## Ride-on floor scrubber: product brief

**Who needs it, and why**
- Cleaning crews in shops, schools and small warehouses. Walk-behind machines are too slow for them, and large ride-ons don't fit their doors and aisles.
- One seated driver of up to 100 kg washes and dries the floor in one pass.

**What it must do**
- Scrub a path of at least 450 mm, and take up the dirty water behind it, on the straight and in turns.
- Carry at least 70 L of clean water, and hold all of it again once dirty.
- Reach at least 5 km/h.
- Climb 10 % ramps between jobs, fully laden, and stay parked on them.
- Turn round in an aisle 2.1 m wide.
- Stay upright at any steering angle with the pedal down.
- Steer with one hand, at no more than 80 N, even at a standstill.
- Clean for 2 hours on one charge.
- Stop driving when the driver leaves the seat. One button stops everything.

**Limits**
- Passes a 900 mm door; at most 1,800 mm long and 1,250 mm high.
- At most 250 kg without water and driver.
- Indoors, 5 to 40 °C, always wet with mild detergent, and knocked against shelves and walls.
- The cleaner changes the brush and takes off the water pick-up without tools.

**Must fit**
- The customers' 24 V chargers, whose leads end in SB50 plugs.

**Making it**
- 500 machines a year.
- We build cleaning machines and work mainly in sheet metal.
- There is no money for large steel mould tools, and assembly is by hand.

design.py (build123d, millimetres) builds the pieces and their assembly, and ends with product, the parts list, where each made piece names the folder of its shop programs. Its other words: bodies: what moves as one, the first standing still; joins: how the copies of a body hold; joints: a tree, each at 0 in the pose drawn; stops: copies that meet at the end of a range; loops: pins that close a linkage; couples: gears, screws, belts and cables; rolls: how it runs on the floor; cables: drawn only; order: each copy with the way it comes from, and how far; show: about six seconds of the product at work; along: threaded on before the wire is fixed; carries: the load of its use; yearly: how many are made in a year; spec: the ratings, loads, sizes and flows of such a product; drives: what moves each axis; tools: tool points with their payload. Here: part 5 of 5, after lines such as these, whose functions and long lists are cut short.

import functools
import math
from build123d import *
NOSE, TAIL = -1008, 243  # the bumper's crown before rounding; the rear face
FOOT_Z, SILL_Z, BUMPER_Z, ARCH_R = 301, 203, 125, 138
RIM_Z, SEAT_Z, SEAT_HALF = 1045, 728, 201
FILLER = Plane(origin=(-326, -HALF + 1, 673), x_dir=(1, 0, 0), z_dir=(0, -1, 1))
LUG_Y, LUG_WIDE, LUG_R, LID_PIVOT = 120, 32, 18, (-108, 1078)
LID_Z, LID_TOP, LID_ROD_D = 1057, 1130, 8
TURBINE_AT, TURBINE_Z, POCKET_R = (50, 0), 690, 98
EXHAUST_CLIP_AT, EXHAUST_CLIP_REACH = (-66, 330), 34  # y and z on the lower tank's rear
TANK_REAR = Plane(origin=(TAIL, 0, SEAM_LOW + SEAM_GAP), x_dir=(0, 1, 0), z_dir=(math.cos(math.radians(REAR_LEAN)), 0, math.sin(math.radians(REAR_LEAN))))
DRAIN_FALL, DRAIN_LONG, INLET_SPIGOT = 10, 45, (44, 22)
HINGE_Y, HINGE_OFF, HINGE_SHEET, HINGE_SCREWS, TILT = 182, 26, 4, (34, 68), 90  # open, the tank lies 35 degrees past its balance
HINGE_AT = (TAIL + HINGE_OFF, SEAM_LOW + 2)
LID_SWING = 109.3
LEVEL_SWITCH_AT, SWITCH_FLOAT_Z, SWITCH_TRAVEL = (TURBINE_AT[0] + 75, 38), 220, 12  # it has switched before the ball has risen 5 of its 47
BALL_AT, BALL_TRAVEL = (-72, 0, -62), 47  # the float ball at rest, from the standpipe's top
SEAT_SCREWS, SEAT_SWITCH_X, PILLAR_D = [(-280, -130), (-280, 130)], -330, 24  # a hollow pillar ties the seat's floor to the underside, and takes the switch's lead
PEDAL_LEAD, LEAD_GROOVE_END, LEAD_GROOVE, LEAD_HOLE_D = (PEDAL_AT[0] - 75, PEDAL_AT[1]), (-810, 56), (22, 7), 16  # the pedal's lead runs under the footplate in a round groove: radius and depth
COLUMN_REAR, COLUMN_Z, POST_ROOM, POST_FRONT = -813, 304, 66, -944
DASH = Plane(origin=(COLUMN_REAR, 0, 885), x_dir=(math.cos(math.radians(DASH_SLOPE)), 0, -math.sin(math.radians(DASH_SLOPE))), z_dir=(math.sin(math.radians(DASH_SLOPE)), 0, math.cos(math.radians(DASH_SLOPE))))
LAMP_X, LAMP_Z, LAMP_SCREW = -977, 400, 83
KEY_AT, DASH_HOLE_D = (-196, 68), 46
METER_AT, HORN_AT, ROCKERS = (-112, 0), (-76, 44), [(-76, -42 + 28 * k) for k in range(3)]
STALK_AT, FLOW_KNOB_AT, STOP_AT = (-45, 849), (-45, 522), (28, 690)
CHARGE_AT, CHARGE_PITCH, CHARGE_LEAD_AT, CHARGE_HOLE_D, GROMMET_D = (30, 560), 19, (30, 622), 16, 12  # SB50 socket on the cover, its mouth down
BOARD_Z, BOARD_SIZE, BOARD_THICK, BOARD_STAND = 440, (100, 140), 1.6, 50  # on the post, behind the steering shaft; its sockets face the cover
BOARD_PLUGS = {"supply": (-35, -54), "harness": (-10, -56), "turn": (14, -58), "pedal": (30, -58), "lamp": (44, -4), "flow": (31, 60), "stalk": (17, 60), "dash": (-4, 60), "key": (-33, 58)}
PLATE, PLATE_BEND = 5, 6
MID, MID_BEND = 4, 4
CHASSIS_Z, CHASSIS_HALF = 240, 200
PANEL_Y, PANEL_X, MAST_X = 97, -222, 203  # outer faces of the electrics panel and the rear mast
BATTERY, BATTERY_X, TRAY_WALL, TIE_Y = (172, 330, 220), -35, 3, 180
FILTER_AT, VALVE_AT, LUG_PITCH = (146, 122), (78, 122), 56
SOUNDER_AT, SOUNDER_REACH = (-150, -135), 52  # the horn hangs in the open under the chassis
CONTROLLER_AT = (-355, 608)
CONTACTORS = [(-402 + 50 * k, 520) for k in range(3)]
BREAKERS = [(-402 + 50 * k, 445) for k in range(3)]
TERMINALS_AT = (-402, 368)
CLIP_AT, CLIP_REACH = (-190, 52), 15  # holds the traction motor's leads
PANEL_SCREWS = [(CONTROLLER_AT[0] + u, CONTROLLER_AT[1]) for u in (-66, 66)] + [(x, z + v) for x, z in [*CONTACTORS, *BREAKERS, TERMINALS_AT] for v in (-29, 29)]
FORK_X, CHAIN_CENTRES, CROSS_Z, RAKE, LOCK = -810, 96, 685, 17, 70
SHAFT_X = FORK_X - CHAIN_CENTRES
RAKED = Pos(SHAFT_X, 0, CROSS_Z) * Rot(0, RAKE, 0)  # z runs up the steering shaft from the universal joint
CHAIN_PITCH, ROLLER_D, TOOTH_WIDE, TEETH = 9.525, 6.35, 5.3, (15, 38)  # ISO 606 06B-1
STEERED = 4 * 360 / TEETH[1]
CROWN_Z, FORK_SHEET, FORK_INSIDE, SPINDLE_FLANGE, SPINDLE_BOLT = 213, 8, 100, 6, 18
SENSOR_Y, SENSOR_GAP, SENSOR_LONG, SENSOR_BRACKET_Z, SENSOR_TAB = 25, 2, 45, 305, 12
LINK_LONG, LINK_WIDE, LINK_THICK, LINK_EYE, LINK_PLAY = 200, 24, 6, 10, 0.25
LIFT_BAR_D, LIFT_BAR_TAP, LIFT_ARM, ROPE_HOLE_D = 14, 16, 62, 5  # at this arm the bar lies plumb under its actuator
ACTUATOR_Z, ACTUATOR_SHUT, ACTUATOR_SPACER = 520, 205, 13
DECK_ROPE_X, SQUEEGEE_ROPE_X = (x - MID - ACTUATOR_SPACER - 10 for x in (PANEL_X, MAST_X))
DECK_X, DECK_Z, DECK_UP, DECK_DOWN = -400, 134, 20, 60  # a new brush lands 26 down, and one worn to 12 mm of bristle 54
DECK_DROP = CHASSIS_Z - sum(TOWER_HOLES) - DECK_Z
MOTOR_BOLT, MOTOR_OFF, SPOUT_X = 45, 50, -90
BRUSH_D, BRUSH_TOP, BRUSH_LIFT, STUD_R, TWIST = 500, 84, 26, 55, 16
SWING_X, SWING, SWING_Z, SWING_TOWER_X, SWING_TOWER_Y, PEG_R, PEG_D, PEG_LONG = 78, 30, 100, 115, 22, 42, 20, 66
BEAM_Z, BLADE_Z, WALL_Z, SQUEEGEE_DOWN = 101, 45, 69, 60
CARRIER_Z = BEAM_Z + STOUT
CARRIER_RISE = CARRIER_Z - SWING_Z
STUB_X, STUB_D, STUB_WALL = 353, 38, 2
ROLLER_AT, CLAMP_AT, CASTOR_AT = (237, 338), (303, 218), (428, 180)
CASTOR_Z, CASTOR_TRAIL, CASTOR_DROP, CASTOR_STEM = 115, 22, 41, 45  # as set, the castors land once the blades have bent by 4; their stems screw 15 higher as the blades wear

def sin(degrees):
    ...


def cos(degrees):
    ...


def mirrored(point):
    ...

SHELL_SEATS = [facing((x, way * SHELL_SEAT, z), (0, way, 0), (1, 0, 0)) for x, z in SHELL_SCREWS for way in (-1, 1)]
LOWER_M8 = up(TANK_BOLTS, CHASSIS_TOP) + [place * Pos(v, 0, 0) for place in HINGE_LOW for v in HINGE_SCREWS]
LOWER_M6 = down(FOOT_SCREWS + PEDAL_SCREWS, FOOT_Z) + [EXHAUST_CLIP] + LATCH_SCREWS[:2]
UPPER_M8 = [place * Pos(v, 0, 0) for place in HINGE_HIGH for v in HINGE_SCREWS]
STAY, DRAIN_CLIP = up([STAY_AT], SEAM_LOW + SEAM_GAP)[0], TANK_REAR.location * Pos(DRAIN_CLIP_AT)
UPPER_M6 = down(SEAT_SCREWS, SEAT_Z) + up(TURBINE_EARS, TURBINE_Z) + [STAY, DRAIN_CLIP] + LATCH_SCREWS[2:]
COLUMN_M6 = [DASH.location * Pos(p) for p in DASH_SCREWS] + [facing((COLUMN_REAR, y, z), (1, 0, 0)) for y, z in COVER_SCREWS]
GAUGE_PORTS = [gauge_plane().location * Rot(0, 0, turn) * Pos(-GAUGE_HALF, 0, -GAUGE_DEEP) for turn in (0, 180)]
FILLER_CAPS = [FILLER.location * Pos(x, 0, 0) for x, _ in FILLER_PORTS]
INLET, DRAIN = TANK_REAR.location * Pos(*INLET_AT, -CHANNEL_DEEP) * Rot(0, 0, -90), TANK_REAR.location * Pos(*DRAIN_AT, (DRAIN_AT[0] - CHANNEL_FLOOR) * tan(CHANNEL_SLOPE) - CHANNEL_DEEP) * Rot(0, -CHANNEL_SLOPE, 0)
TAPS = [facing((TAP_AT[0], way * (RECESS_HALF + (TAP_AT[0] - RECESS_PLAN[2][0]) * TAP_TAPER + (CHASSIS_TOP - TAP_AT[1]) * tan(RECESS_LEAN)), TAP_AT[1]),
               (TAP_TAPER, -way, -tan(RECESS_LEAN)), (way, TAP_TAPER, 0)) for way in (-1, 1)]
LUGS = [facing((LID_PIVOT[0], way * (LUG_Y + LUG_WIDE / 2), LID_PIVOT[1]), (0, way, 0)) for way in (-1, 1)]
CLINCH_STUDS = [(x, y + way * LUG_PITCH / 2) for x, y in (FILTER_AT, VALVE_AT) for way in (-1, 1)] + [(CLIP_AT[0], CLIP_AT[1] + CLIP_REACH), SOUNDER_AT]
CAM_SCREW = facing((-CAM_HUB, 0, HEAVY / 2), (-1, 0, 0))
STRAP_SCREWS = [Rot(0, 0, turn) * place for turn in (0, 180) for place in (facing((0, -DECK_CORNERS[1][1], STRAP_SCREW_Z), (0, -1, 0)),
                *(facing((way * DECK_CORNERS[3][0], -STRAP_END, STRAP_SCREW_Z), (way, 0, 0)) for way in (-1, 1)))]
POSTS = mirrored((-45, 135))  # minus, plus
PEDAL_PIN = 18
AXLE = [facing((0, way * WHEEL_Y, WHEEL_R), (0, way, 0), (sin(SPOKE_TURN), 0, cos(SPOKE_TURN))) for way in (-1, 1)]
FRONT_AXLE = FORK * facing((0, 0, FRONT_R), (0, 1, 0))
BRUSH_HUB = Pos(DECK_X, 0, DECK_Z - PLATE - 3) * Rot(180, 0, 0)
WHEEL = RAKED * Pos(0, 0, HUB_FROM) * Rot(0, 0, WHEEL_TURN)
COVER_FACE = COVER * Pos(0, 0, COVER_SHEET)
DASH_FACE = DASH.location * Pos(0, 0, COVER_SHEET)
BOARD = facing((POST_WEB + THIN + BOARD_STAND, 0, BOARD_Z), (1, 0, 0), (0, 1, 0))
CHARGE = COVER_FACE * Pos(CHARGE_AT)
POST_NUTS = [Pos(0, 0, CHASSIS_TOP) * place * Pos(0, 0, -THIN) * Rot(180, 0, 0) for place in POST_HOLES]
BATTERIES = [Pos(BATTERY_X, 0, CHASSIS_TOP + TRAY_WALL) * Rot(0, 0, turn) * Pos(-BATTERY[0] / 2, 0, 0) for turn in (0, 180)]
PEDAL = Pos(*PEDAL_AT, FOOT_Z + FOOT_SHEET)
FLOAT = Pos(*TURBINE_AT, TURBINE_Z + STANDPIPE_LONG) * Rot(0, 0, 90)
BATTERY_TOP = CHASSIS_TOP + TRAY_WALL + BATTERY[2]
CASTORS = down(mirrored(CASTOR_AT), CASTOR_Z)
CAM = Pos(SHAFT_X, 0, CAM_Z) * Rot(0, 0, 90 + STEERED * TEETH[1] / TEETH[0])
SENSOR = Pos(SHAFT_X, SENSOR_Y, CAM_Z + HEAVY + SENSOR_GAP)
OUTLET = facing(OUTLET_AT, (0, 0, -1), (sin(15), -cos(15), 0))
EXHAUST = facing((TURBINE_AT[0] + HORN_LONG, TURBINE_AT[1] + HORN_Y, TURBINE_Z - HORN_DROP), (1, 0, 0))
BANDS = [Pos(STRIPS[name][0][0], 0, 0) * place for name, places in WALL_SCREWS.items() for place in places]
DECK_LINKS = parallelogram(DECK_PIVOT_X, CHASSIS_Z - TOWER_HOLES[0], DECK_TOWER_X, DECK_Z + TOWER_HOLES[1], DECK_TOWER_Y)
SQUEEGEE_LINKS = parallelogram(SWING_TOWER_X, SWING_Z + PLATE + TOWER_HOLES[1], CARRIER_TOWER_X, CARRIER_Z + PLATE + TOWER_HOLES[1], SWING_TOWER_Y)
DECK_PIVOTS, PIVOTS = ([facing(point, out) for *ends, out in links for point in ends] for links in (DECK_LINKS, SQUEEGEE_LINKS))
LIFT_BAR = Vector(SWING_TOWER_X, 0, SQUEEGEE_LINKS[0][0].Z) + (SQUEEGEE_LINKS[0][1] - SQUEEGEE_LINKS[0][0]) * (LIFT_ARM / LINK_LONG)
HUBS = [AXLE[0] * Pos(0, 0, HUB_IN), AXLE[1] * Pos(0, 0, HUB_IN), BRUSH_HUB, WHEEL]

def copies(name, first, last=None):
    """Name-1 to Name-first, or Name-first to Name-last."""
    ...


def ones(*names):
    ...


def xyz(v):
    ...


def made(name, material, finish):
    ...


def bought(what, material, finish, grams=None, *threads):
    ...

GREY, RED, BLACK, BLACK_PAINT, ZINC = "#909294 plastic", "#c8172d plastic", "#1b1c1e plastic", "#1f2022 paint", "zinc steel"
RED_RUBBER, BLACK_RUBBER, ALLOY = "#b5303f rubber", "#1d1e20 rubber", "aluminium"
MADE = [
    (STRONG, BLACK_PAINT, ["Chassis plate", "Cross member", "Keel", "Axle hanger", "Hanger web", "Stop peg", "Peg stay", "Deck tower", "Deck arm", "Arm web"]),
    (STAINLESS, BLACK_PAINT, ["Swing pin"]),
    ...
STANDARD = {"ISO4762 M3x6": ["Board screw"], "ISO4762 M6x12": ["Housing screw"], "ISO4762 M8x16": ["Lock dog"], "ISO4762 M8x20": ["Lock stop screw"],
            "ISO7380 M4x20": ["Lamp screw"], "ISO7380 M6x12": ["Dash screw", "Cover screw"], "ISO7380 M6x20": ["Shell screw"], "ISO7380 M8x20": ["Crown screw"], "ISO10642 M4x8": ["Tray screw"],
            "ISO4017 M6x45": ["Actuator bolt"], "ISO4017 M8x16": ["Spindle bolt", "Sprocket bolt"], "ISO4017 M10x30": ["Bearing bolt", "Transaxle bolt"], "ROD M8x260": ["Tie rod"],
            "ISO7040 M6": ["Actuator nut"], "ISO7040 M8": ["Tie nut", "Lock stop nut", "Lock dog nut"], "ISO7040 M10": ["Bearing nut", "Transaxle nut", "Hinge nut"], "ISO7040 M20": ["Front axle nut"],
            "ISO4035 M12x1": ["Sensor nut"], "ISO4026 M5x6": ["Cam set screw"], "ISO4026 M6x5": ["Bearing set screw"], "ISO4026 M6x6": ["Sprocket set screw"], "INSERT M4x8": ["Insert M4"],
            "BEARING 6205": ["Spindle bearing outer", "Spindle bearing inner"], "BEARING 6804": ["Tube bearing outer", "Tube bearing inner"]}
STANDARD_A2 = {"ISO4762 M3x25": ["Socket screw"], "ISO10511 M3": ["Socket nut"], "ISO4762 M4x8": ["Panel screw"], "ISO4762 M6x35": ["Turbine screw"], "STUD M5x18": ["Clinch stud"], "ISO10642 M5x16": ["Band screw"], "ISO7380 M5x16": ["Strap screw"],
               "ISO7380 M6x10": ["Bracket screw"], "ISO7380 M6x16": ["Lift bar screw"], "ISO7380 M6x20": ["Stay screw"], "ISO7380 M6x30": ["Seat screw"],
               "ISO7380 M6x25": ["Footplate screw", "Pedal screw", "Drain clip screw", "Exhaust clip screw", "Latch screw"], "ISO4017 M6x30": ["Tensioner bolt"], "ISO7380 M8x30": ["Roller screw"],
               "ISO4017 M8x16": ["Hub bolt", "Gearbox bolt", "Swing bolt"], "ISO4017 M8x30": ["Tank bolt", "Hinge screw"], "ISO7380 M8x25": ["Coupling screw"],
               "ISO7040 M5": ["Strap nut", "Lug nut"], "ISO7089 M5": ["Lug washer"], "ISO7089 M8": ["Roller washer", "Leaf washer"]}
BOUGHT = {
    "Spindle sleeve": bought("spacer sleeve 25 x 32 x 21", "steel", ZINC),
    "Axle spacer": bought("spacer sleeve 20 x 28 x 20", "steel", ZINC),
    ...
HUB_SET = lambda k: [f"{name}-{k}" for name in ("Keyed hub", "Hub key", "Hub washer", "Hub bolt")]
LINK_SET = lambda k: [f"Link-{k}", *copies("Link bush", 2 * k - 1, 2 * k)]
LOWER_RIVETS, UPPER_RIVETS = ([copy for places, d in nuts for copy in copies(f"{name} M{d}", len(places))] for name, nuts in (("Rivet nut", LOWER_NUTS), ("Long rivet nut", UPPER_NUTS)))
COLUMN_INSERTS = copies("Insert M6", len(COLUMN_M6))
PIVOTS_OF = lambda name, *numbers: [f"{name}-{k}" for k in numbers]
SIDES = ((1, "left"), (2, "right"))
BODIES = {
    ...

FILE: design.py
    **{f"{side} wheel": [f"{name}-{k}" for name in ("Half shaft", "Wheel centre", "Tyre", "Wheel cap")] + HUB_SET(k) for k, side in SIDES},
    "deck arm": [*copies("Deck arm", 2), "Arm web-1", *copies("Arm bush", 4)],
    **{f"{side} {name.lower()}": [f"{name}-{k}"] for name in ("Level link", "Pitch link") for k, side in SIDES},
    "lift links": [*LINK_SET(1), *LINK_SET(2), "Lift bar-1", *copies("Lift bar screw", 2)],
    "deck": [*ones("Deck plate", "Brush gearbox", "Brush motor", "Spout", "Spout nut", "Lifting eye"), *copies("Deck tower", 3, 4), *PIVOTS_OF("Deck pivot", 2, 4, 6, 8), *copies("Weld nut M8", 5),
             *copies("Deck cover", 2), *copies("Skirt", 2), *copies("Skirt strap", 2),
             *copies("Strap screw", 6), *copies("Strap nut", 6), *copies("Deck knob", 4), *copies("Gearbox bolt", 4)],
    "brush": [*ones("Brush shaft", "Hub spider", "Coupling disc", "Drive plate", "Brush disc", "Bristles"), *HUB_SET(3), *copies("Coupling bush", 6), *copies("Coupling screw", 6), *copies("Drive stud", 3)],
    "deck rod": ["Actuator rod-1"],
    "squeegee rod": ["Squeegee actuator rod-1"],
    "swing arm": ["Swing tube-1", *copies("Swing plate", 2), *copies("Swing bush", 2), *copies("Link tower", 2), *PIVOTS_OF("Pivot screw", 1, 3, 5, 7)],
    "squeegee": [*ones("Squeegee carrier", "Squeegee beam", "Front wall", "Rear wall", "Suction stub", "Front blade", "Rear blade", "Front band", "Rear band"), *copies("Link tower", 3, 4), *PIVOTS_OF("Pivot screw", 2, 4, 6, 8),
                 *copies("Band screw", 10), *copies("Roller washer", 4), *copies("Bracket screw", 4),
                 *(c for name in ("Squeegee knob", "Roller sleeve", "Roller screw", "Castor bracket", "Castor nut", "Castor head", "Castor knob") for c in copies(name, 2))],
    **{f"{side} {name.lower()}": [f"{name}-{k}"] for name in ("Roller", "Castor fork", "Castor wheel") for k, side in SIDES},
    "pedal": ["Pedal treadle-1"],
    "recovery tank": [*ones("Recovery tank", "Turbine gasket", "Turbine", "Muffler", "Standpipe", "Float valve", "Level switch", "Switch seal", "Drain cap", "Drain clip screw", "Stay washer", "Stay screw", "Seat switch", "Seat pad", "Lid gasket"),
                      *UPPER_RIVETS, *copies("Upper hinge leaf", 2), *copies("Leaf washer", 5, 8), *copies("Hinge screw", 5, 8), *copies("Turbine screw", 3), *ones("Tank elbow", "Inlet strainer", "Drain spigot", "Relief valve", "Latch keeper"), *copies("Latch screw", 3, 4),
                      *copies("Seat sleeve", 2), *copies("Seat washer", 2), *copies("Seat screw", 2), *copies("Lid bush", 2), "Ring nut M10-2"],
    "fan": ["Turbine fan-1"],
    "float": ["Float ball-1"],
    "switch float": ["Switch float-1"],
    "lid": ones("Lid", "Lid rod", "Rod retainer")}


def joined(how, host, *guests):
    return [[guest, host, how] for guest in guests]


JOINS = [
    *joined("weld", "Chassis plate-1", *ones("Cross member", "Post", "Electrics panel", "Actuator mast", "Swing pin", "Stop peg"), *copies("Keel", 2), *copies("Axle hanger", 2), *copies("Hanger web", 2), *copies("Deck tower", 2)),
    *([f"Hanger web-{k}", f"Axle hanger-{k}", "weld"] for k in (1, 2)), *joined("weld", "Arm web-1", *copies("Deck arm", 2)),
    *joined("weld", "Cross member-1", *copies("Keel", 2)), *joined("weld", "Peg stay-1", *ones("Swing pin", "Stop peg")),
    *joined("weld", "Post-1", *ones("Bearing shelf", "Sensor bracket"), *copies("Tube shelf", 2), *copies("Weld nut M6", 4)), *joined("weld", "Steering tube-1", *copies("Tube shelf", 2)),
    *joined("weld", "Deck plate-1", *copies("Deck tower", 3, 4), *copies("Weld nut M8", 5)), *joined("weld", "Hub spider-1", "Keyed hub-3"),
    *(j for plate in copies("Swing plate", 2) for j in joined("weld", plate, "Swing tube-1", *copies("Link tower", 2))),
    *joined("weld", "Squeegee carrier-1", *copies("Link tower", 3, 4)), *joined("weld", "Squeegee beam-1", *ones("Front wall", "Rear wall", "Suction stub")),  # airtight TIG seams, back-stepped on a flat table; the beam is straightened after
    *([f"Castor nut-{k}", f"Castor bracket-{k}", "weld"] for k in (1, 2)), *joined("snap", "Brush disc-1", *copies("Drive stud", 3)),
    ["Steering cap-1", "Steering wheel-1", "press"], ["Spinner knob-1", "Steering wheel-1", "clamp"], ["Tube sleeve-1", "Steering tube-1", "press"],
    *(j for k in (1, 2) for j in ([f"Wheel centre-{k}", f"Keyed hub-{k}", "overmould"], [f"Tyre-{k}", f"Wheel centre-{k}", "overmould"], [f"Wheel cap-{k}", f"Wheel centre-{k}", "press"])),
    *joined("press", "Spindle housing-1", *copies("Spindle bearing outer", 2)), *joined("press", "Fork spindle-1", *copies("Spindle bearing inner", 2)),
    *joined("press", "Steering tube-1", *copies("Tube bearing outer", 2)), *joined("press", "Upper shaft-1", *copies("Tube bearing inner", 2)),
    ["Yoke pin-1", "Lower shaft-1", "press"], ["Yoke pin-2", "Upper shaft-1", "press"],
    *(j for k in (1, 2) for j in joined("press", f"Link-{k}", *LINK_SET(k)[1:]) + joined("press", f"Deck arm-{k}", *copies("Arm bush", 2 * k - 1, 2 * k))), *joined("press", "Swing tube-1", *copies("Swing bush", 2)),
    *joined("crimp", "Solution tank-1", *LOWER_RIVETS), *joined("crimp", "Recovery tank-1", *UPPER_RIVETS),
    *joined("press", "Solution tank-1", *copies("Sump plug", 2), *copies("Gauge grommet", 2), *ones("Hose cap", "Filler cap")),
    *joined("weld", "Solution tank-1", *copies("Drain tap", 2), "Outlet elbow-1"), *joined("weld", "Recovery tank-1", *ones("Tank elbow", "Drain spigot", "Relief valve", "Standpipe"), *copies("Lid bush", 2)),
    *(j for k in (1, 2) for j in ([f"Gauge elbow-{k}", f"Gauge grommet-{k}", "press"], [f"Ear clip-{k}", "Level tube-1", "crimp"])),
    *joined("press", "Level tube-1", *copies("Gauge elbow", 2)),  # the tube is stretched over 10 mm barbs
    ["Lid gasket-1", "Recovery tank-1", "press"], ["Muffler-1", "Turbine-1", "press"],
    ["Float valve-1", "Standpipe-1", "press"], ["Inlet strainer-1", "Tank elbow-1", "press"],  # push-fit sockets, whose lip seals grip the pipes
    ["Turbine gasket-1", "Turbine-1", "glue"], *joined("press", "Lid rod-1", "Lid-1", "Rod retainer-1"),
    *joined("press", "Column shell-1", *COLUMN_INSERTS, *copies("Insert M4", 2), *copies("Hole plug", 2)), ["Cover grommet-1", "Column cover-1", "press"],
    *joined("press", "Chassis plate-1", *copies("Clinch stud", len(CLINCH_STUDS)), "Chassis edge trim-1"), ["Panel edge trim-1", "Electrics panel-1", "press"], ["Post grommet-1", "Post-1", "press"],
    # Screw caps, meter and rockers hold by snap lips of their own
    *([f"Orange cap-{k}", f"Footplate screw-{k}", "press"] for k in range(1, 7)), *([f"Red cap-{k}", f"Dash screw-{k}", "press"] for k in range(1, 5)),
    *joined("press", "Dash panel-1", *ones("Battery meter", "Dash grommet"), *copies("Rocker switch", 3))]

X, Y, Z = Vector(1, 0, 0), Vector(0, 1, 0), Vector(0, 0, 1)
RAKE_UP, RAKE_BACK = RAKED.z_axis.direction, RAKED.x_axis.direction


def hinge(name, on, moves, at, axis, limits=None, **more):
    return {"name": name, "type": "hinge", "on": on, "moves": moves, "at": xyz(at), "axis": xyz(axis), **({"range": [round(v, 2) for v in limits]} if limits else {}), **more}


def link_angle(rise, lift):
    """How far a link turns when its free end, drawn this much above its pivot, goes up by lift."""
    return math.degrees(math.asin((rise + lift) / LINK_LONG) - math.asin(rise / LINK_LONG))


def wheel_angle(fork):
    """How far the steering wheel turns for this angle of the fork, through the chain and the universal joint."""
    shaft = fork * TEETH[1] / TEETH[0]
    return shaft + math.degrees(math.atan2(sin(shaft) * cos(shaft) * (cos(RAKE) - 1), cos(shaft) ** 2 + cos(RAKE) * sin(shaft) ** 2))


FORK_RANGE = (-LOCK - STEERED, LOCK - STEERED)
DECK_RANGE = [link_angle(-DECK_DROP, lift) for lift in (-DECK_DOWN, DECK_UP)]
SQUEEGEE_RANGE = [link_angle(CARRIER_RISE, -SQUEEGEE_DOWN), 0]
SQUEEGEE_STROKE = SQUEEGEE_DOWN * LIFT_ARM / LINK_LONG
PEDAL_TRAVEL = 12
JOINTS = [
    hinge("steering", "chassis", "steering wheel", RAKED.position, RAKE_UP, [wheel_angle(a) for a in FORK_RANGE], holds_by="hand"),
    hinge("cross", "steering wheel", "joint cross", RAKED.position, RAKE_BACK),
    hinge("lower shaft", "chassis", "lower shaft", RAKED.position, Z),
    hinge("fork", "chassis", "fork", (FORK_X, 0, CROWN_Z), Z, FORK_RANGE),
    hinge("front wheel", "fork", "front wheel", FRONT_AXLE.position, FRONT_AXLE.z_axis.direction),
    *(hinge(f"{side} wheel", "chassis", f"{side} wheel", AXLE[k - 1].position, Y) for k, side in SIDES),
    # Deck and squeegee land before their rods' strokes end, and float on slack ropes. The squeegee's rod runs on 11 past this range, which lets it swing
    {"name": "deck actuator", "type": "slide", "on": "chassis", "moves": "deck rod", "at": [DECK_ROPE_X, 0, ACTUATOR_Z - ACTUATOR_SHUT], "axis": [0, 0, 1], "range": [-DECK_DOWN, DECK_UP]},
    hinge("deck lift", "chassis", "deck arm", DECK_LINKS[0][0], -Y, DECK_RANGE),
    hinge("deck level", "deck arm", "deck", DECK_LINKS[0][1], -Y),
    *(hinge(f"{side} level link", "chassis", f"{side} level link", DECK_LINKS[k + 1][0], -Y) for k, side in SIDES),
    hinge("brush", "deck", "brush", BRUSH_HUB.position, -Z),  # clockwise from above, which keeps the studs at the closed ends of their keyholes
    hinge("squeegee swing", "chassis", "swing arm", (SWING_X, 0, SWING_Z), Z, (-SWING, SWING), holds_by="load"),  # it trails on the floor
    {"name": "squeegee actuator", "type": "slide", "on": "chassis", "moves": "squeegee rod", "at": [SQUEEGEE_ROPE_X, 0, ACTUATOR_Z - ACTUATOR_SHUT], "axis": [0, 0, 1], "range": [-SQUEEGEE_STROKE, 0]},
    hinge("squeegee lift", "swing arm", "lift links", SQUEEGEE_LINKS[0][0], -Y, SQUEEGEE_RANGE),
    hinge("squeegee level", "lift links", "squeegee", SQUEEGEE_LINKS[0][1], -Y),
    *(hinge(f"{side} pitch link", "swing arm", f"{side} pitch link", SQUEEGEE_LINKS[k + 1][0], -Y) for k, side in SIDES),
    *(hinge(f"{side} roller", "squeegee", f"{side} roller", (*mirrored(ROLLER_AT)[k - 1], CARRIER_Z), Z) for k, side in SIDES),
    *(hinge(f"{side} castor", "squeegee", f"{side} castor fork", CASTORS[k - 1].position, Z) for k, side in SIDES),
    *(hinge(f"{side} castor wheel", f"{side} castor fork", f"{side} castor wheel", CASTORS[k - 1].position + Vector(CASTOR_TRAIL, 0, -CASTOR_DROP), Y) for k, side in SIDES),
    hinge("pedal", "chassis", "pedal", PEDAL.position + Z * PEDAL_PIN, -Y, (0, PEDAL_TRAVEL), holds_by=["Pedal treadle-1", "Pedal base-1"]),
    hinge("tank tilt", "chassis", "recovery tank", (HINGE_AT[0], 0, HINGE_AT[1]), Y, (0, TILT), holds_by="hand"),  # open, about 38 N m of its own weight hold it on the hinges' heels and its stay strap
    {"name": "float", "type": "slide", "on": "recovery tank", "moves": "float", "at": xyz((FLOAT * Pos(BALL_AT)).position), "axis": [0, 0, 1], "range": [0, BALL_TRAVEL], "holds_by": "load"},
    {"name": "switch float", "type": "slide", "on": "recovery tank", "moves": "switch float", "at": [*LEVEL_SWITCH_AT, TURBINE_Z + SWITCH_FLOAT_Z], "axis": [0, 0, 1], "range": [0, SWITCH_TRAVEL], "holds_by": "load"},
    hinge("fan", "recovery tank", "fan", (*TURBINE_AT, TURBINE_Z - 100), Z),
    hinge("lid", "recovery tank", "lid", (LID_PIVOT[0], 0, LID_PIVOT[1]), -Y, (0, LID_SWING), holds_by="hand")]


def put(names, way, travel):
    return {"put": [names] if isinstance(names, str) else names, "from": xyz(way), "travel": travel}


def thread_in(names, *path):
    """A step whose way has several legs, from its place outward."""
    return {"put": [names] if isinstance(names, str) else names, "path": [xyz(leg) for leg in path]}


def each(name, places, travel, first=1):
    """Steps that put these copies in along their own z, those of one direction together."""
    ways = {}
    for k, place in enumerate(places, first):
        ways.setdefault(tuple(xyz(place.z_axis.direction)), []).append(f"{name}-{k}")
    return [put(names, way, travel) for way, names in ways.items()]


def group(name, first, *steps):
    return {"group": name, "steps": [{"put": [first] if isinstance(first, str) else first}, *steps]}


def hub_fixing(k, way):
    return [put(f"Hub washer-{k}", way, 60), put(f"Hub bolt-{k}", way, 60)]


DASH_UP = DASH.z_dir
ORDER = [
    {"put": ["Chassis plate-1"]}, put(copies("Clinch stud", len(CLINCH_STUDS)), Z, 30),
    put(ones("Post", "Electrics panel", "Actuator mast"), Z, 60), put([*ones("Bearing shelf", "Sensor bracket"), *copies("Tube shelf", 2)], X, 200), put("Steering tube-1", RAKE_UP, 260),
    *(thread_in(copies("Weld nut M6", 4)[k::2], POST_NUTS[k].z_axis.direction * 20, X * 200) for k in (0, 1)),
    put([*copies("Axle hanger", 2), *copies("Deck tower", 2), *ones("Cross member", "Swing pin", "Stop peg")], -Z, 80), put([*copies("Keel", 2), *copies("Hanger web", 2)], -Z, 110), put("Peg stay-1", -Z, 130),
    {"put": ones("Chassis edge trim", "Panel edge trim"), "in_place": "wound"}, put("Post grommet-1", -X, 20),  # edge trim is pushed on along its edge
    # steering
    *(put([f"Flange bearing-{k}", f"Flange bearing ring-{k}"], X, 200) for k in (1, 2)), thread_in(copies("Bearing bolt", 4), -Z * 80, X * 200), thread_in(copies("Bearing nut", 4), Z * 25, X * 200),
    put(["Tube bearing outer-1", "Tube bearing inner-1"], -RAKE_UP, 40), put("Bearing spacer-1", RAKE_UP, 260), put(["Tube bearing outer-2", "Tube bearing inner-2"], RAKE_UP, 40),
    put("Steering cam-1", X, 200), put("Shaft ring-1", RAKE_BACK, 150), put(ones("Lower yoke", "Joint cross", "Upper yoke"), RAKE_BACK, 150),
    put("Lower shaft-1", -Z, 520), put("Upper shaft-1", RAKE_UP, 300), put("Yoke pin-1", X, 150), put("Yoke pin-2", RAKE_BACK, 150), put(copies("Bearing set screw", 2), X, 200),
    put("Sprocket key-1", X, 12), put("Small sprocket-1", -Z, 60), put("Sprocket set screw-1", Y, 40), put("Sprocket washer-1", -Z, 40), put("Sprocket bolt-1", -Z, 40),
    put("Cam set screw-1", (CAM * CAM_SCREW).z_axis.direction, 200), put("Sensor nut-1", X, 200), thread_in("Turn sensor-1", Z * 40, X * 200), thread_in("Sensor nut-2", Z * 40, X * 200),
    group("housing", "Spindle housing-1", put(["Spindle bearing outer-1", "Spindle bearing inner-1"], -Z, 30), put("Spindle sleeve-1", Z, 60), put(["Spindle bearing outer-2", "Spindle bearing inner-2"], Z, 30),
          put(copies("Lock stop screw", 2), -Z, 30)),
    group("fork", "Fork-1", put("Fork spindle-1", Z, 30), put("Large sprocket-1", Z, 90), put([*copies("Crown screw", 4), "Lock dog-1"], Z, 90), put("Lock dog nut-1", -Z, 30),
          put("@housing", Z, 70), put("Spindle washer-1", Z, 20), put("Spindle bolt-1", Z, 30),
          put(ones("Front wheel", "Front tyre", "Front wheel bearings"), -Z, 200), put(copies("Axle spacer", 2), -Z, 150),
          put("Front axle-1", FRONT_AXLE.z_axis.direction, 160), put("Front axle nut-1", -FRONT_AXLE.z_axis.direction, 40)),
    put("@fork", -Z, 120), thread_in([*copies("Lock stop nut", 2), *copies("Housing washer", 3)], Z * 90, X * 200), thread_in(copies("Housing screw", 3), Z * 90, X * 200),
    {"put": ["Chain-1"], "in_place": "wound"}, put("Chain tensioner-1", -Z, 35), put("Tensioner washer-1", -Z, 10), put("Tensioner bolt-1", -Z, 40),
    # traction
    put(copies("Tie rod", 2), Z, 60), *(thread_in(f"Tie nut-{k}", -Z * 55, Y * way * 100) for k, way in ((3, -1), (4, 1))),
    put([*ones("Transaxle case", "Traction motor", "Traction brake"), *copies("Half shaft", 2)], -Z, 200), put(copies("Transaxle bolt", 4), -Z, 60),
    *(thread_in([f"Transaxle nut-{k}", f"Transaxle nut-{k + 2}"], Z * 30, Y * way * 120) for k, way in ((1, -1), (2, 1))),
    *(step for k, side in SIDES for way in [AXLE[k - 1].z_axis.direction] for step in (
        group(f"{side} wheel", f"Keyed hub-{k}", put(f"Wheel centre-{k}", way, 80), put(f"Tyre-{k}", way, 80)),
        put(f"Hub key-{k}", HUBS[k - 1].x_axis.direction, 40), put(f"@{side} wheel", way, 80), *hub_fixing(k, way), put(f"Wheel cap-{k}", way, 30))),
    # electrics and water
    put(["Drive controller-1", *copies("Contactor", 3), *copies("Motor breaker", 2), "Main breaker-1"], Z, 300), put("Fuse block-1", -X, 120), put(copies("Panel screw", len(PANEL_SCREWS)), -Y, 300),
    put(ones("Water filter", "Water valve", "Cable clip", "Horn"), -Z, 60), put(copies("Lug washer", len(CLINCH_STUDS)), -Z, 100), put(copies("Lug nut", len(CLINCH_STUDS)), -Z, 100),
    # lifts
    *(step for k, name in ((1, "Actuator"), (2, "Squeegee actuator")) for step in (
        put(f"Actuator bolt-{k}", X, 60), put(f"Actuator spacer-{k}", -X, 60), put(ones(name, f"{name} rod"), -X, 50), put(f"Actuator nut-{k}", -X, 40))),
    *(group(f"link {k}", f"Link-{k}", put(LINK_SET(k)[1:], -SQUEEGEE_LINKS[k - 1][2], 20)) for k in (1, 2)),
    group("deck arm", "Arm web-1", put("Deck arm-1", -Y, 30), put("Deck arm-2", Y, 30), put(copies("Arm bush", 2), Y, 20), put(copies("Arm bush", 3, 4), -Y, 20)),
    put("@deck arm", -Z, 100), thread_in("Deck pivot-1", -Y * 35, -Z * 100), thread_in("Deck pivot-3", Y * 35, -Z * 100),  # their key goes through the chassis' flanges
    group("carrier", "Squeegee carrier-1", put(copies("Link tower", 3, 4), Z, 40)),
    group("swing arm", "Swing tube-1", put("Swing plate-1", -Z, 30), put(copies("Link tower", 2), Z, 100), put("Swing plate-2", Z, 30), put("Swing bush-1", -Z, 30), put("Swing bush-2", Z, 30), put("@carrier", X, 100),
          put("@link 1", -Y, 60), put("@link 2", Y, 60), put("Pitch link-1", -Y, 60), put("Pitch link-2", Y, 60), *each("Pivot screw", PIVOTS, 40),
          put("Lift bar-1", Z, 60), put("Lift bar screw-1", -Y, 40), put("Lift bar screw-2", Y, 40)),
    put("@swing arm", -Z, 150), put("Swing washer-1", -Z, 40), put("Swing bolt-1", -Z, 40),
    # solution tank
    put("Battery tray-1", Z, 450), put(copies("Tray screw", 4), Z, 450),
    group("level gauge", "Level tube-1", *(put(f"{name}-{k}", -place.x_axis.direction, 30) for name in ("Ear clip", "Gauge elbow") for k, place in enumerate(GAUGE_PORTS, 1))),

    group("solution tank", "Solution tank-1", *each("Rivet nut M8", LOWER_M8, 160), *each("Rivet nut M6", LOWER_M6, 40), put("Outlet elbow-1", -Z, 40), *each("Drain tap", TAPS, 30),
          put(copies("Sump plug", 2), -Z, 30), put(copies("Gauge grommet", 2), -Y, 30), put("@level gauge", -Y, 40),
          put(ones("Hose cap", "Filler cap"), FILLER.z_dir, 40), put("Exhaust clip-1", X, 30), put("Exhaust clip screw-1", X, 60),
          put("Tank latch-1", Y, 30), put(copies("Latch screw", 2), Y, 60)),
    put("@solution tank", Z, 950), put(copies("Tank sleeve", 4), -Z, 200), put(copies("Tank washer", 6), -Z, 200), put(copies("Tank bolt", 6), -Z, 200),
    # brush deck
    group("drive hub", "Keyed hub-3", put("Hub spider-1", Z, 30), put(["Coupling disc-1", *copies("Coupling bush", 6)], -Z, 50), put(copies("Coupling screw", 3), -Z, 50),
          put("Drive plate-1", -Z, 30), put(copies("Coupling screw", 4, 6), Z, 50), put(copies("Drive stud", 3), -Z, 30)),
    group("deck", "Deck plate-1", put(copies("Weld nut M8", 5), -Z, 20), put([*copies("Deck tower", 3, 4), *ones("Spout", "Lifting eye")], Z, 100), put("Spout nut-1", -Z, 20),
          put(ones("Brush gearbox", "Brush motor", "Brush shaft"), Z, 120), put(copies("Gearbox bolt", 4), -Z, 70),
          put("Hub key-3", X, 30), put("@drive hub", -Z, 70), *hub_fixing(3, -Z)),
    put("@deck", -Z, 300),
    put("Level link-1", -Y, 60), put("Level link-2", Y, 60), *each("Deck pivot", DECK_PIVOTS[4:], 40, 5),
    put("Deck pivot-2", -Y, 40), put("Deck pivot-4", Y, 40),
    {"put": ones("Brush disc", "Bristles"), "turn": {"at": xyz(BRUSH_HUB.position), "axis": [0, 0, 1], "angle": -TWIST}, "from": [0, 0, -1], "travel": 100},
    *(step for (k, side), way, screws in zip(SIDES, (-Y, Y), (STRAP_SCREWS[:3], STRAP_SCREWS[3:])) for step in (
        group(f"{side} cover", f"Deck cover-{k}", put(f"Skirt-{k}", way, 330), put(f"Skirt strap-{k}", way, 330), *each("Strap screw", screws, 30, 3 * k - 2),
              *each("Strap nut", [place * Rot(180, 0, 0) for place in screws], 30, 3 * k - 2)),
        thread_in(f"@{side} cover", -X * 5, way * 330))),
    *(thread_in(copies("Deck knob", 4)[k::2], Z * 20, Y * way * 100) for k, way in ((0, -1), (1, 1))),
    # footplate
    thread_in("Footplate-1", Z * 500, X * 300), put(copies("Footplate washer", 6), Z, 30), put(copies("Footplate screw", 6), Z, 30), put(copies("Orange cap", 6), Z, 30), put(ones("Pedal base", "Pedal treadle"), Z, 60), put(copies("Pedal screw", 2), Z, 60),
    # column
    group("column", "Column shell-1", *each("Insert M6", COLUMN_M6, 30), put(copies("Insert M4", 2), -X, 40), put("Headlamp-1", -X, 40), put("Lamp bezel-1", -X, 40), put(copies("Lamp screw", 2), -X, 40)),
    put("@column", -X, 250), *each("Shell sleeve", SHELL_SEATS, 80), *each("Shell washer", SHELL_SEATS, 60), *each("Shell screw", SHELL_SEATS, 80), *each("Hole plug", SHELL_SEATS[:2], 40),
    group("dash", "Dash panel-1", put([*ones("Key switch", "Horn button", "Battery meter"), *copies("Rocker switch", 3)], DASH_UP, 60), put(["Ring nut M22-1", "Ring nut M16-1"], -DASH_UP, 60)),
    put("@dash", RAKE_UP, 160), put(copies("Dash washer", 4), DASH_UP, 30), put(copies("Dash screw", 4), DASH_UP, 30), put(copies("Red cap", 4), DASH_UP, 30), put("Dash grommet-1", RAKE_UP, 130), put("Tube sleeve-1", RAKE_UP, 130), put("Shaft ring-2", RAKE_UP, 70),
    group("steering wheel", ones("Steering hub", "Steering wheel"), put("Spinner knob-1", RAKE_UP, 60)),
    put("Hub key-4", WHEEL.x_axis.direction, 40), put("@steering wheel", RAKE_UP, 70), *hub_fixing(4, RAKE_UP), put("Steering cap-1", RAKE_UP, 40),
    put(copies("Standoff", 4), X, 200), put("Control board-1", X, 150), put(copies("Board screw", 4), X, 150),
    group("column cover", "Column cover-1", put(ones("Direction stalk", "Flow knob", "Emergency stop", "Cover grommet", "Charge socket"), X, 60), put(copies("Socket screw", 2), X, 60),
          put(["Ring nut M22-2", "Ring nut M12-1", "Ring nut M10-1", *copies("Socket nut", 2)], -X, 60)),
    put("@column cover", X, 100), *(thread_in(copies(name, 6)[k::2], X * 100, Y * way * 300) for name in ("Cover washer", "Cover screw") for k, way in ((0, -1), (1, 1))),
    # batteries
    thread_in("Battery-2", Z * 40, -X * 20, Z * 420), put("Battery-1", Z, 450), put("Battery bar-1", Z, 250), put(copies("Tie nut", 2), Z, 250),
    # recovery tank
    put(copies("Lower hinge leaf", 2), X, 40), put(copies("Leaf washer", 4), X, 50), put(copies("Hinge screw", 4), X, 50),
    group("recovery tank", "Recovery tank-1", *each("Long rivet nut M8", UPPER_M8, 40), *each("Long rivet nut M6", UPPER_M6, 170),
          put("Switch seal-1", Z, 420), put(ones("Level switch", "Switch float"), Z, 420), put("Ring nut M10-2", -Z, 150),
          put(ones("Tank elbow", "Relief valve"), TANK_REAR.z_dir, 60), put("Drain spigot-1", DRAIN.z_axis.direction, 60), thread_in("Inlet strainer-1", TANK_REAR.z_dir * -66, Z * 200),
          put("Standpipe-1", -Z, 460), put(ones("Float valve", "Float ball"), Z, 200),
          put("Turbine gasket-1", -Z, 150), put(ones("Turbine", "Turbine fan"), -Z, 150), put(copies("Turbine screw", 3), -Z, 180), put("Muffler-1", -Z, 100), put("Stay washer-1", -Z, 30), put("Stay screw-1", -Z, 30),
          put([*copies("Upper hinge leaf", 2), "Drain cap-1"], TANK_REAR.z_dir, 40), put(copies("Leaf washer", 5, 8), TANK_REAR.z_dir, 60), put([*copies("Hinge screw", 5, 8), "Drain clip screw-1"], TANK_REAR.z_dir, 60),
          put("Seat switch-1", Z, 80), put("Seat pad-1", Z, 100), put(copies("Seat sleeve", 2), Z, 60), put(copies("Seat washer", 2), Z, 60), put(copies("Seat screw", 2), Z, 60),
          put("Latch keeper-1", Y, 30), put(copies("Latch screw", 3, 4), Y, 60), *each("Lid bush", LUGS, 50), put("Lid gasket-1", Z, 60), put("Lid-1", Z, 80), put("Rod retainer-1", -X, 60), put("Lid rod-1", Y, 430)),
    put("@recovery tank", Z, 200), put(copies("Hinge washer", 4), X, 60), put("Hinge bolt-1", -Y, 120), put("Hinge bolt-2", Y, 120), put("Hinge nut-1", Y, 40), put("Hinge nut-2", -Y, 40),
    # squeegee
    *(group(f"{side} castor", f"Castor bracket-{k}", put(f"Castor nut-{k}", -Z, 20), put([f"Castor {name}-{k}" for name in ("head", "fork", "wheel")], -Z, 60), put(f"Castor knob-{k}", Z, 40)) for k, side in SIDES),
    group("squeegee", "Squeegee beam-1", put(ones("Front wall", "Rear wall"), -Z, 40), put("Suction stub-1", Z, 30), put("Rear blade-1", -Z, 80), put("Front blade-1", -Z, 80),
          put(ones("Front band", "Rear band"), -Z, 80), *each("Band screw", BANDS, 20), put(copies("Roller washer", 2), Z, 30), put(copies("Roller sleeve", 2), Z, 30), put(copies("Roller", 2), Z, 50),
          put(copies("Roller washer", 3, 4), Z, 30), put(copies("Roller screw", 2), Z, 60), put("@left castor", Z, 100), put("@right castor", Z, 100), put(copies("Bracket screw", 4), Z, 40)),
    put("@squeegee", X, 220), *(thread_in(f"Squeegee knob-{k}", Z * 40, way * 250) for k, way in ((1, -Y), (2, Y)))]


def lead(d, finish, *points):
    """A cable or hose through points (x, y, z). A body's name among them holds for the points that follow."""
    body, through = "chassis", []
    for p in points:
        if isinstance(p, str):
            body = p
        else:
            through.append([body, [round(c, 1) for c in p]])
    return {"d": d, "finish": finish, "through": through}


def stud(at, k):
    """The tip of a contactor's or breaker's lower (-1) or upper (1) stud."""
    return (at[0], PANEL_Y - MID - (53 if at in CONTACTORS else 33), at[1] + 12 * k)


def bridge(d, finish, a, b, out):
    """A short lead that arches between two studs on the electrics panel."""
    return lead(d, finish, a, ((a[0] + b[0]) / 2, out, (a[2] + b[2]) / 2), b)


def on_elbow(place, reach, stand):
    return tuple((place * Pos(reach, 0, stand)).position)


PLUS, MINUS, SIGNAL, HOSE, ROPE = "#b3202a rubber", BLACK_RUBBER, "#55585c rubber", "#2a2b2d rubber", "stainless steel"
B_PLUS, B_MINUS, M_1, M_2 = ((CONTROLLER_AT[0] + 45 - 30 * k, PANEL_Y - MID - 51, CONTROLLER_AT[1] - 24) for k in range(4))
FRONT_MINUS, FRONT_PLUS, REAR_MINUS, REAR_PLUS = ((place * Pos(*post, BATTERY[2] + 18)).position for place in BATTERIES for post in POSTS)
TERMINAL = lambda u, v: (TERMINALS_AT[0] + 14 * u, PANEL_Y - MID - 31, TERMINALS_AT[1] + 14 * v)
PLUG = lambda name: (BOARD * Pos(*BOARD_PLUGS[name], BOARD_THICK)).position
DASH_BACK = lambda at, deep: tuple((DASH_FACE * Pos(*at, -deep)).position)
COVER_BACK = lambda at, deep: tuple((COVER_FACE * Pos(*at, -deep)).position)
DRAIN_BARB = lambda long: (DRAIN * Pos(0, 0, 3) * Rot(DRAIN_FALL, 0, 0) * Pos(0, 0, long)).position
CLIP_LEFT, CLIP_RIGHT = ((CLIP_AT[0], CLIP_AT[1] + way * 3.5) for way in (-1, 1))
CHARGE_WAY = [(-796, 30, 603), (-799, 30, 617), (COLUMN_REAR, *CHARGE_LEAD_AT), (-826, 30, 616), (-833, 34, 598), (-828, 48, 520), (-823, 30, 440), (-823, -30, 400), (-823, -48, 350), (-824, -50, 305), (-812, -52, 285),
              (-785, -46, 272), (-764, -28, 258), (-742, -15, 251), (-710, -14, 251), (-680, -14, 251), (-490, -14, 251), (-452, -13, 253), (-435, -10, 270), (-434, 24, 335)]  # through the grommet, a loop and the harness channel, and up the motor well's front wall
AT_PLUG = lambda name: (PLUG(name) + X * 16, PLUG(name))
# Rails. 24 V 100 Ah from two batteries in series (16 mm2), through the main breaker and the main contactor (Contactor-3) to B+ of the drive controller; its B- stud is the common return.
#   24 V 8.5 A control rail: from the main breaker through the fuse block's 15 A fuse and a twin lead to the control board and its 10 A fuse. 5 V 0.5 A: from the board's regulator.
#   On the board it forks: a 5 A fuse feeds coils, valve and horn, a 2 A fuse lamp, dash, turn sensor, seat switch and level switch.
#   The charger, a unit of its own, plugs into the socket on the column, with the tank shut: 4 mm2 to the fuse block's 30 A fuse, behind the main breaker.
#   No rail is tied to the chassis. Leads end in ring lugs under rubber boots, and are tied into looms
# Traction motor, 26 A (70 A peak): M1 and M2 of the drive controller, 10 mm2. Its brake, 0.8 A: the controller's brake output, twin lead.
# Brush motor, 29 A: Motor breaker-2 and Contactor-2, 6 mm2. Turbine, 25 A: Motor breaker-1 and Contactor-1, 6 mm2, with a loop at the tank's hinge.
#   A tripped motor breaker closes again when its rocker on the dash is switched off. The main breaker trips only on a short circuit.
# Actuators, 2.5 A each: the board's two H-bridges. Valve, horn (1.5 A), lamp and the coils of Contactor-1 and -2: its low-side switches. All but the lamp by the harness and the fuse block's other ways.
# The drive controller's inputs take 24 V. The seat switch feeds the direction stalk and the pedal's idle switch, which feeds the controller's interlock: with the seat empty
#   or the foot off, the controller brakes whatever the throttle reads. Forward goes straight on, and reverse through a transistor that the board turns on once it has run the squeegee up (3 s).
#   The pedal's 0.5 to 4.5 V go to the controller through the board and the harness; a broken or shorted core reads outside that band, and stops the drive.
# Turn sensor: its lead to the board, then the harness to the controller's speed input. Without its signal, beyond 25 degrees of fork, the speed is held to 30 %.
# The board reads seat, level switch and stalk through dividers, and rockers, horn button and flow knob directly. No encoders.
# Key switch and emergency stop lie in series in the control rail, ahead of the actuators' bridges and the main contactor's coil: either one cuts every drive, and the brake closes.
CABLES = [
    # batteries and panel
    lead(9, PLUS, FRONT_MINUS, (-130, -135, 512), (60, -135, 512), REAR_PLUS),
    lead(9, PLUS, FRONT_PLUS, (-166, 108, 508), (-180, 62, 504), (-212, 44, 499), (-240, 39, 493), (-268, 36, 460), (-285, 42, 435), stud(BREAKERS[2], -1)),
    lead(9, MINUS, REAR_MINUS, (60, 130, 505), (-40, 90, 505), (-150, 70, 528), (-225, 45, 533), (-270, 22, 548), (-320, 18, 566), B_MINUS),
    bridge(9, PLUS, stud(BREAKERS[2], 1), stud(CONTACTORS[2], -1), 30),
    bridge(9, PLUS, stud(CONTACTORS[2], 1), B_PLUS, 32),
    lead(9, PLUS, stud(CONTACTORS[2], 1), (-322, 22, 505), (-330, 28, 455), (-340, 45, 435), stud(BREAKERS[1], -1)),
    bridge(6, PLUS, stud(BREAKERS[1], -1), stud(BREAKERS[0], -1), 50),
    *(bridge(6, PLUS, stud(BREAKERS[k], 1), stud(CONTACTORS[k], -1), 32) for k in (0, 1)),
    lead(6, PLUS, stud(BREAKERS[2], 1), (-314, 53, 448), (-328, 60, 422), (-345, 66, 402), (-374, 62, 393), TERMINAL(1, 1)),
    lead(6, MINUS, B_MINUS, (-385, 20, 555), (-425, 30, 490), (-424, 42, 410), TERMINAL(-1, 1)),
    lead(7, SIGNAL, (-414, 66, 608), (-432, 58, 585), (-432, 48, 480), (-430, 45, 395), TERMINAL(-1, 0)),
    *(lead(4, SIGNAL, (x + 19, 76, z), (x + 25, 72, z - 25), (x + 25, 76, 440), (x + 22, 78, 402), (TERMINALS_AT[0] + 22, 80, TERMINALS_AT[1] + 16 - 14 * k)) for k, (x, z) in enumerate(CONTACTORS)),
    # motors
    lead(7, PLUS, M_1, (-345, 8, 570), (-290, 12, 545), (-262, 44, 470), (-252, 48, 380), (-256, 48, 258), (-236, 48.5, 229), (-205, 48.5, 231), (*CLIP_LEFT, CHASSIS_Z - 9), (-172, 48, 230), (-138, 44, 205), (-105, 40, 180)),
    lead(7, MINUS, M_2, (-370, 0, 572), (-285, 4, 560), (-252, 54, 480), (-252, 58, 380), (-257, 56, 258), (-236, 55.5, 229), (-205, 55.5, 231), (*CLIP_RIGHT, CHASSIS_Z - 9), (-172, 55.5, 230), (-138, 54, 205), (-105, 52, 180)),
    lead(4, SIGNAL, (-296, 66, 608), (-270, 66, 585), (-262, 72, 480), (-262, 68, 380), (-266, 62, 250), (-240, 70, 222), (-150, 88, 215), (-95, 92, 180)),
    lead(6, PLUS, stud(CONTACTORS[1], 1), (-350, 10, 530), (-330, -34, 526), (-300, -64, 484), (-288, -80, 436), "deck", (-315, -82, 395), (-345, -54, 378)),
    lead(6, MINUS, B_MINUS, (-355, 5, 570), (-395, -34, 552), (-420, -60, 494), (-422, -78, 436), "deck", (-395, -82, 395), (-365, -54, 378)),
    lead(6, PLUS, stud(CONTACTORS[0], 1), (-375, 14, 540), (-300, 28, 548), (-250, 58, 532), (-200, 64, 520), (-60, 64, 518), (90, 66, 498), (158, 50, 490), (178, 48, 497), (186, 48, 516),
         "recovery tank", (178, 50, 535), (156, 58, 541), (128, 92, 540), (100, 128, 538), (64, 120, 538), (70, 72, 542), (96, 36, 545), (96, 8, 545)),
    lead(6, MINUS, B_MINUS, (-315, 24, 560), (-280, 40, 535), (-250, 56, 518), (-200, 56, 510), (-60, 54, 508), (90, 54, 493), (158, 40, 486), (178, 38, 493), (186, 38, 512),
         "recovery tank", (178, 40, 531), (154, 50, 536), (124, 88, 533), (98, 122, 530), (64, 112, 530), (78, 68, 535), (110, 26, 538), (96, -4, 545)),
    lead(5, SIGNAL, TERMINAL(1, 0), (-370, 62, 345), (-320, 62, 345), (-280, 25, 365), (-268, -25, 385), (DECK_ROPE_X, -38, ACTUATOR_Z - 102)),
    lead(5, SIGNAL, TERMINAL(1, -1), (-360, 72, 340), (-290, 78, 370), (-256, 78, 450), (-232, 66, 490), (-190, 60, 490), (-60, 20, 486), (110, -20, 486), (146, -38, 470), (152, -40, 425), (166, -38, 402), (SQUEEGEE_ROPE_X, -38, ACTUATOR_Z - 102)),
    lead(5, SIGNAL, TERMINAL(0, -1), (-385, 64, 320), (-310, 62, 292), (-284, 56, 250), (-276, 72, 224), (-245, 96, 222), (-150, 104, 228), (-60, 104, 230), (0, 104, 228), (40, 102, 212), (VALVE_AT[0] - 12, VALVE_AT[1] - 12, 190)),
    lead(5, SIGNAL, TERMINAL(0, -1), (-380, 64, 332), (-310, 64, 316), (-282, 34, 304), (-278, -20, 292), (-268, -48, 262), (-256, -62, 230), (-236, -92, 224), (SOUNDER_AT[0] - SOUNDER_REACH - 14, SOUNDER_AT[1] + 14, CHASSIS_Z - 16)),
    # recovery tank's switches
    lead(4, SIGNAL, "recovery tank", (SEAT_SWITCH_X, 0, SEAT_Z), (-323, -16, 684), (-314, -16, 662), (-280, -18, 652), (-245, -66, 636), (-232, -80, 570), (-205, -80, 543), (0, -90, 545), (140, -60, 545), (166, -46, 542),
         "chassis", (182, -48, 527), (168, -57, 512), (134, -62, 503), (116, -104, 498), (70, -112, 498), (20, -75, 494), (-200, -78, 500), (-245, -70, 505), (-300, -48, 515), (-412, -36, 490), (-424, 30, 410), TERMINAL(0, 1)),
    lead(4, SIGNAL, "recovery tank", (*LEVEL_SWITCH_AT, TURBINE_Z - 14), (125, 38, 640), (127, 39, 612), (127, 39, 580), (129, 36, 556), (150, 32, 545), (180, 42, 543),
         "chassis", (178, 56, 524), (136, 70, 516), (118, 156, 516), (60, 174, 518), (10, 150, 520), (-10, 100, 524), (-80, 82, 524), (-200, 70, 508), (-250, 68, 500), (-272, 80, 440), (-320, 84, 375), (TERMINALS_AT[0] + 22, 86, TERMINALS_AT[1] - 18)),
    # harness and column; the looms keep to the motor well's corner, as the brush motor comes forward when the deck sinks
    lead(14, SIGNAL, TERMINAL(-1, -1), (-415, 56, 312), (-420, 44, 275), (-432, 25, 258), (-454, 9, 253), (-500, 0, 253), (-600, 0, 253), (-730, 0, 253), (-758, 14, 257), (-776, 42, 264), (-802, 50, 272), (-835, 46, 288), (-848, 22, 326), (-858, -4, 362), PLUG("harness")),
    lead(6, SIGNAL, TERMINAL(0, 0), (-400, 52, 350), (-402, 66, 310), (-420, 60, 270), (-434, 40, 254), (-456, 21, 250), (-500, 14, 250), (-600, 14, 250), (-730, 14, 250), (-756, 26, 253), (-770, 52, 262), (-790, 61, 274), (-820, 57, 292), (-832, 46, 322), (-834, 10, 352),
         (-850, -26, 378), *AT_PLUG("supply")),
    lead(5, SIGNAL, (*PEDAL_LEAD, FOOT_Z - 1), (-841, 166, 297.5), (-830, 127, 297.5), (-819, 88, 297.5), (-812, 62, 297), (-814, 40, 297), (-828, 32, 302), (-844, 40, 316), (-856, 44, 350), (-860, 36, 374), *AT_PLUG("pedal")),
    lead(4, SIGNAL, (LAMP_X, 0, LAMP_Z), (-960, 0, LAMP_Z), (-934, 0, LAMP_Z), (-922, 14, 401), (-914, 42, 404), (-897, 56, 407), (-874, 56, 410), (-862, 50, 423), *AT_PLUG("lamp")),
    lead(4, SIGNAL, (SENSOR * Pos(0, 0, SENSOR_LONG)).position, (SHAFT_X + 3, SENSOR_Y, 347), (-888, 26, 355), (-868, 24, 357), (-860, 19, 371), *AT_PLUG("turn")),
    lead(5, SIGNAL, DASH_BACK(KEY_AT, 42), (-1004, 64, 868), (-974, 50, 876), (POST_FRONT - 4, 45, 885), (-925, 45, 882), (-870, 50, 858), (-828, 50, 830), (-828, 52, 760), (-830, 54, 680), (-845, 54, 640),
         (-868, 48, 646), (-874, 36, 676), COVER_BACK(STOP_AT, 44)),
    lead(8, SIGNAL, DASH_BACK(METER_AT, 26), (-912, -22, 866), (-872, -32, 850), (-828, -34, 822), (-825, -30, 750), (-838, -12, 600), (-844, -4, 530), (-860, -4, 505), PLUG("dash")),
    # The leads of the cover's switches and socket hang in loops, which let it come 150 mm off; the board's plugs then lie open
    lead(4, SIGNAL, COVER_BACK(FLOW_KNOB_AT, 18), (-846, -45, 514), (-852, -42, 470), (-850, -25, 425), (-846, 8, 420), (-846, 30, 460), (-854, 31, 492), *AT_PLUG("flow")),
    lead(5, SIGNAL, COVER_BACK(STOP_AT, 44), (-872, 20, 682), (-870, -10, 660), (-866, -44, 640), (-864, -46, 608), (-864, -10, 590), (-862, 30, 575), (-862, 30, 545), (-860, -10, 528), (-860, -30, 508), *AT_PLUG("key")),
    lead(4, SIGNAL, COVER_BACK(STALK_AT, 20), (-843, -46, 842), (-841, -47, 829), (-829, -48, 810), (-826, -48, 750), (-830, -28, 580), (-832, -16, 480), (-836, -2, 452), (-844, 14, 462), (-854, 17, 492), *AT_PLUG("stalk")),
    *(lead(5, finish, (CHARGE * Pos(8 * way, 24, 8)).position, *(Vector(p) + Vector(0, 2.4, 1.6) * way for p in CHARGE_WAY), (-420 + 18 * (way > 0), 40, 378), TERMINAL(way, 1)) for way, finish in ((1, PLUS), (-1, MINUS))),
    *(lead(4, SIGNAL, DASH_BACK(at, deep), tuple(Vector(DASH_BACK(at, deep + 8)) + X * -8), (-908, -20, 865)) for at, deep in [(HORN_AT, 24), *((at, 18) for at in ROCKERS)]),
    # the tank's stay strap: its eyes lie under the stay washer and a tie nut, and its 588 mm are taut as the hinges' heels meet
    lead(3, BLACK, "recovery tank", (STAY * Pos(9, 0, 2)).position, (-150, -140, 540), "chassis", (-100, -180, 536), (-40, -116, 534), (20, -180, 532), (80, -116, 530), (122, -156, 518), (80, -182, 500), (0, -180, 486),
         (BATTERY_X + 8, -TIE_Y, BATTERY_TOP + PLATE + 2)),
    # lift ropes; each ends in a swaged loop, through the rod's cross hole and the eye or the lift bar
    lead(3, ROPE, "deck rod", (DECK_ROPE_X, 0, ACTUATOR_Z - ACTUATOR_SHUT - DECK_UP - 10), "deck", (DECK_ROPE_X, 0, DECK_Z + 32)),
    lead(3, ROPE, "squeegee rod", (SQUEEGEE_ROPE_X, 0, ACTUATOR_Z - ACTUATOR_SHUT - 10), "lift links", LIFT_BAR + Z * 6),
    # hoses: solution 13 mm bore; suction, drain and exhaust 38 mm bore; each end has a clip or a cuff
    lead(17, "clear", on_elbow(OUTLET, 22, 28), on_elbow(OUTLET, 56, 28), (-124, 148, 170), (-80, 129, 163), (0, 128, 160), (60, 131, 159), (115, 162, 156), (168, 194, 154), (212, 188, 162), (232, 158, 188), (218, 131, 212),
         (190, 122, 220), (FILTER_AT[0] + 20, FILTER_AT[1], CHASSIS_Z - 20)),
    lead(17, "clear", (FILTER_AT[0] - 24, FILTER_AT[1], CHASSIS_Z - 20), (VALVE_AT[0] + 22, VALVE_AT[1], CHASSIS_Z - 20)),
    lead(17, "clear", (VALVE_AT[0] - 22, VALVE_AT[1], CHASSIS_Z - 20), (0, 123, 220), (-80, 126, 218), (-160, 150, 214), (-240, 168, 208), (-310, 120, 208), (-370, 80, 212), (-430, 72, 220), (-476, 38, 222),
         "deck", (DECK_X + SPOUT_X, 4, 190), (DECK_X + SPOUT_X, 0, DECK_Z + 14)),
    # The suction hose is 1 m long: the squeegee, right down and swung out, takes 890 mm of it
    lead(44, HOSE, "squeegee", (STUB_X, 0, CARRIER_Z + 26), (STUB_X, -4, 220), "chassis", (364, -56, 335), (414, -62, 452), "recovery tank", (456, 16, 548), (420, 100, 645), (334, 92, 738), (272, 30, 822),
         on_elbow(INLET, 76, 32), on_elbow(INLET, 36, 32)),
    lead(44, HOSE, "recovery tank", DRAIN_BARB(10), DRAIN_BARB(70), "chassis", (345, 84, 500), (348, 120, 405), (345, 185, 385), (345, 232, 450), (338, 228, 545),
         "recovery tank", (280, 196, 740), (DRAIN_CLIP * Pos(0, -140, 28)).position, (DRAIN_CLIP * Pos(0, -76, 25)).position),
    lead(44, HOSE, "recovery tank", (EXHAUST * Pos(0, 0, -24)).position, (EXHAUST * Pos(0, 0, 60)).position, (266, -64, 606),
         "chassis", (290, EXHAUST_CLIP_AT[0], 540), (274, EXHAUST_CLIP_AT[0], 420), (TAIL + 23.5, *EXHAUST_CLIP_AT), (TAIL + 25, EXHAUST_CLIP_AT[0], 240))]

STRAIGHT = round(wheel_angle(-STEERED), 1)
product = {
    "name": "Ride-on floor scrubber",
    "yearly": 500,
    "pieces": {**{key: entry for material, finish, names in MADE for name in names for key, entry in made(name, material, finish).items()},
               **{name: {"bought": size} for size, names in STANDARD.items() for name in names},
               **{name: bought(size, "stainless steel", "stainless steel") for size, names in STANDARD_A2.items() for name in names}, **BOUGHT},
    "bodies": BODIES,
    "joins": JOINS,
    "joints": JOINTS,
    "stops": [{"joint": "fork", "at": round(FORK_RANGE[1], 2), "between": ["Lock dog-1", "Lock stop screw-1"]}, {"joint": "fork", "at": round(FORK_RANGE[0], 2), "between": ["Lock dog-1", "Lock stop screw-2"]},
              *({"joint": "squeegee swing", "at": at, "between": ["Swing plate-2", "Stop peg-1"]} for at in (-SWING, SWING)),
              {"joint": "tank tilt", "at": 0, "between": ["Recovery tank-1", "Solution tank-1"]}, {"joint": "tank tilt", "at": TILT, "between": ["Upper hinge leaf-1", "Lower hinge leaf-1"]},
              {"joint": "lid", "at": 0, "between": ["Lid-1", "Lid gasket-1"]}, {"joint": "lid", "at": LID_SWING, "between": ["Lid-1", "Recovery tank-1"]}],
    "loops": [{"between": ["joint cross", "lower shaft"], "at": xyz(RAKED.position + Y * 14), "axis": [0, 1, 0]},
              *({"between": [f"{side} {link}", body], "at": xyz(links[k + 1][1]), "axis": [0, 1, 0]}
                for body, link, links in (("deck", "level link", DECK_LINKS), ("squeegee", "pitch link", SQUEEGEE_LINKS)) for k, side in SIDES)],
    "couples": [{"follows": "fork", "drive": "lower shaft", "between": ["Large sprocket-1", "Small sprocket-1"], "belt": "Chain-1"},
                # The ropes only pull, and their ratio to the links' angle is a mean over the lift
                {"follows": "deck level", "drive": "deck actuator", "ratio": round(-DECK_RANGE[1] / DECK_UP, 4), "cable": True},
                {"follows": "squeegee lift", "drive": "squeegee actuator", "ratio": round(-SQUEEGEE_RANGE[0] / SQUEEGEE_STROKE, 4), "cable": True}],
    "rolls": {"along": [-1, 0, 0], "wheels": [["left wheel", "Tyre-1"], ["right wheel", "Tyre-2"]]},
    # One motor drives both wheels through the differential, half its torque to each; the actuators' brake is their self-locking screw
    "drives": [*({"joint": f"{side} wheel", "by": ["Transaxle case-1", f"Half shaft-{k}"], "rated": 14, "peak": 40, "speed": 830, "brake": True} for k, side in SIDES),
               {"joint": "brush", "by": ["Brush gearbox-1", "Brush shaft-1"], "rated": 22, "peak": 29, "speed": 1080},
               {"joint": "fan", "by": ["Turbine-1", "Turbine fan-1"], "rated": 0.25, "peak": 0.6, "speed": 96000},
               {"joint": "deck actuator", "by": ones("Actuator", "Actuator rod"), "rated": 500, "peak": 500, "speed": 20, "brake": True},
               {"joint": "squeegee actuator", "by": ones("Squeegee actuator", "Squeegee actuator rod"), "rated": 900, "peak": 900, "speed": 10, "brake": True}],
    "tools": [{"on": "Seat pad-1", "at": [SEAT_SWITCH_X, 0, SEAT_Z + 26], "payload_kg": 100}],  # the payload is the driver
    "carries": [{"on": ["Seat pad-1"], "newtons": 1000}],
    "cables": CABLES,
    "order": ORDER,
    "show": [{"light": True, "seconds": 0.4},
             {"move": {"steering": STRAIGHT, "deck actuator": -BRUSH_LIFT, "squeegee actuator": -BLADE_Z * LIFT_ARM / LINK_LONG}, "seconds": 1.2},
             {"move": {"roll": 700, "front wheel": -400, "brush": 1440, "fan": 2880}, "seconds": 2, "steady": True},
             {"move": {"roll": 1000, "front wheel": -573, "brush": 2160, "fan": 4320, "steering": STRAIGHT - 130, "squeegee swing": 15}, "seconds": 1, "steady": True},
             {"move": {"steering": 0, "squeegee swing": 0, "deck actuator": 0, "squeegee actuator": 0}, "seconds": 1},
             {"move": {"lid": 100}, "seconds": 0.7},
             {"move": {"lid": 0}, "seconds": 0.5},
             {"move": {"tank tilt": TILT}, "seconds": 0.9},
             {"move": {"tank tilt": 0}, "seconds": 0.8}],
    "spec": {"grams": 210000, "size": [None, None, LID_TOP], "volts": 24, "watts": 1650,
             # Between these mouths and the floor, water and air run in the hoses among the cables
             "flows": [{"of": "water", "bar": 0.05, "in": xyz((FILLER_CAPS[1] * Pos(0, 0, -20)).position), "out": xyz(on_elbow(OUTLET, 30, 28)), "bore": 8},
                       {"of": "air", "bar": 0.17, "in": xyz(on_elbow(INLET, 55, 32)), "out": xyz((EXHAUST * Pos(0, 0, -5)).position), "bore": 25}]},
}
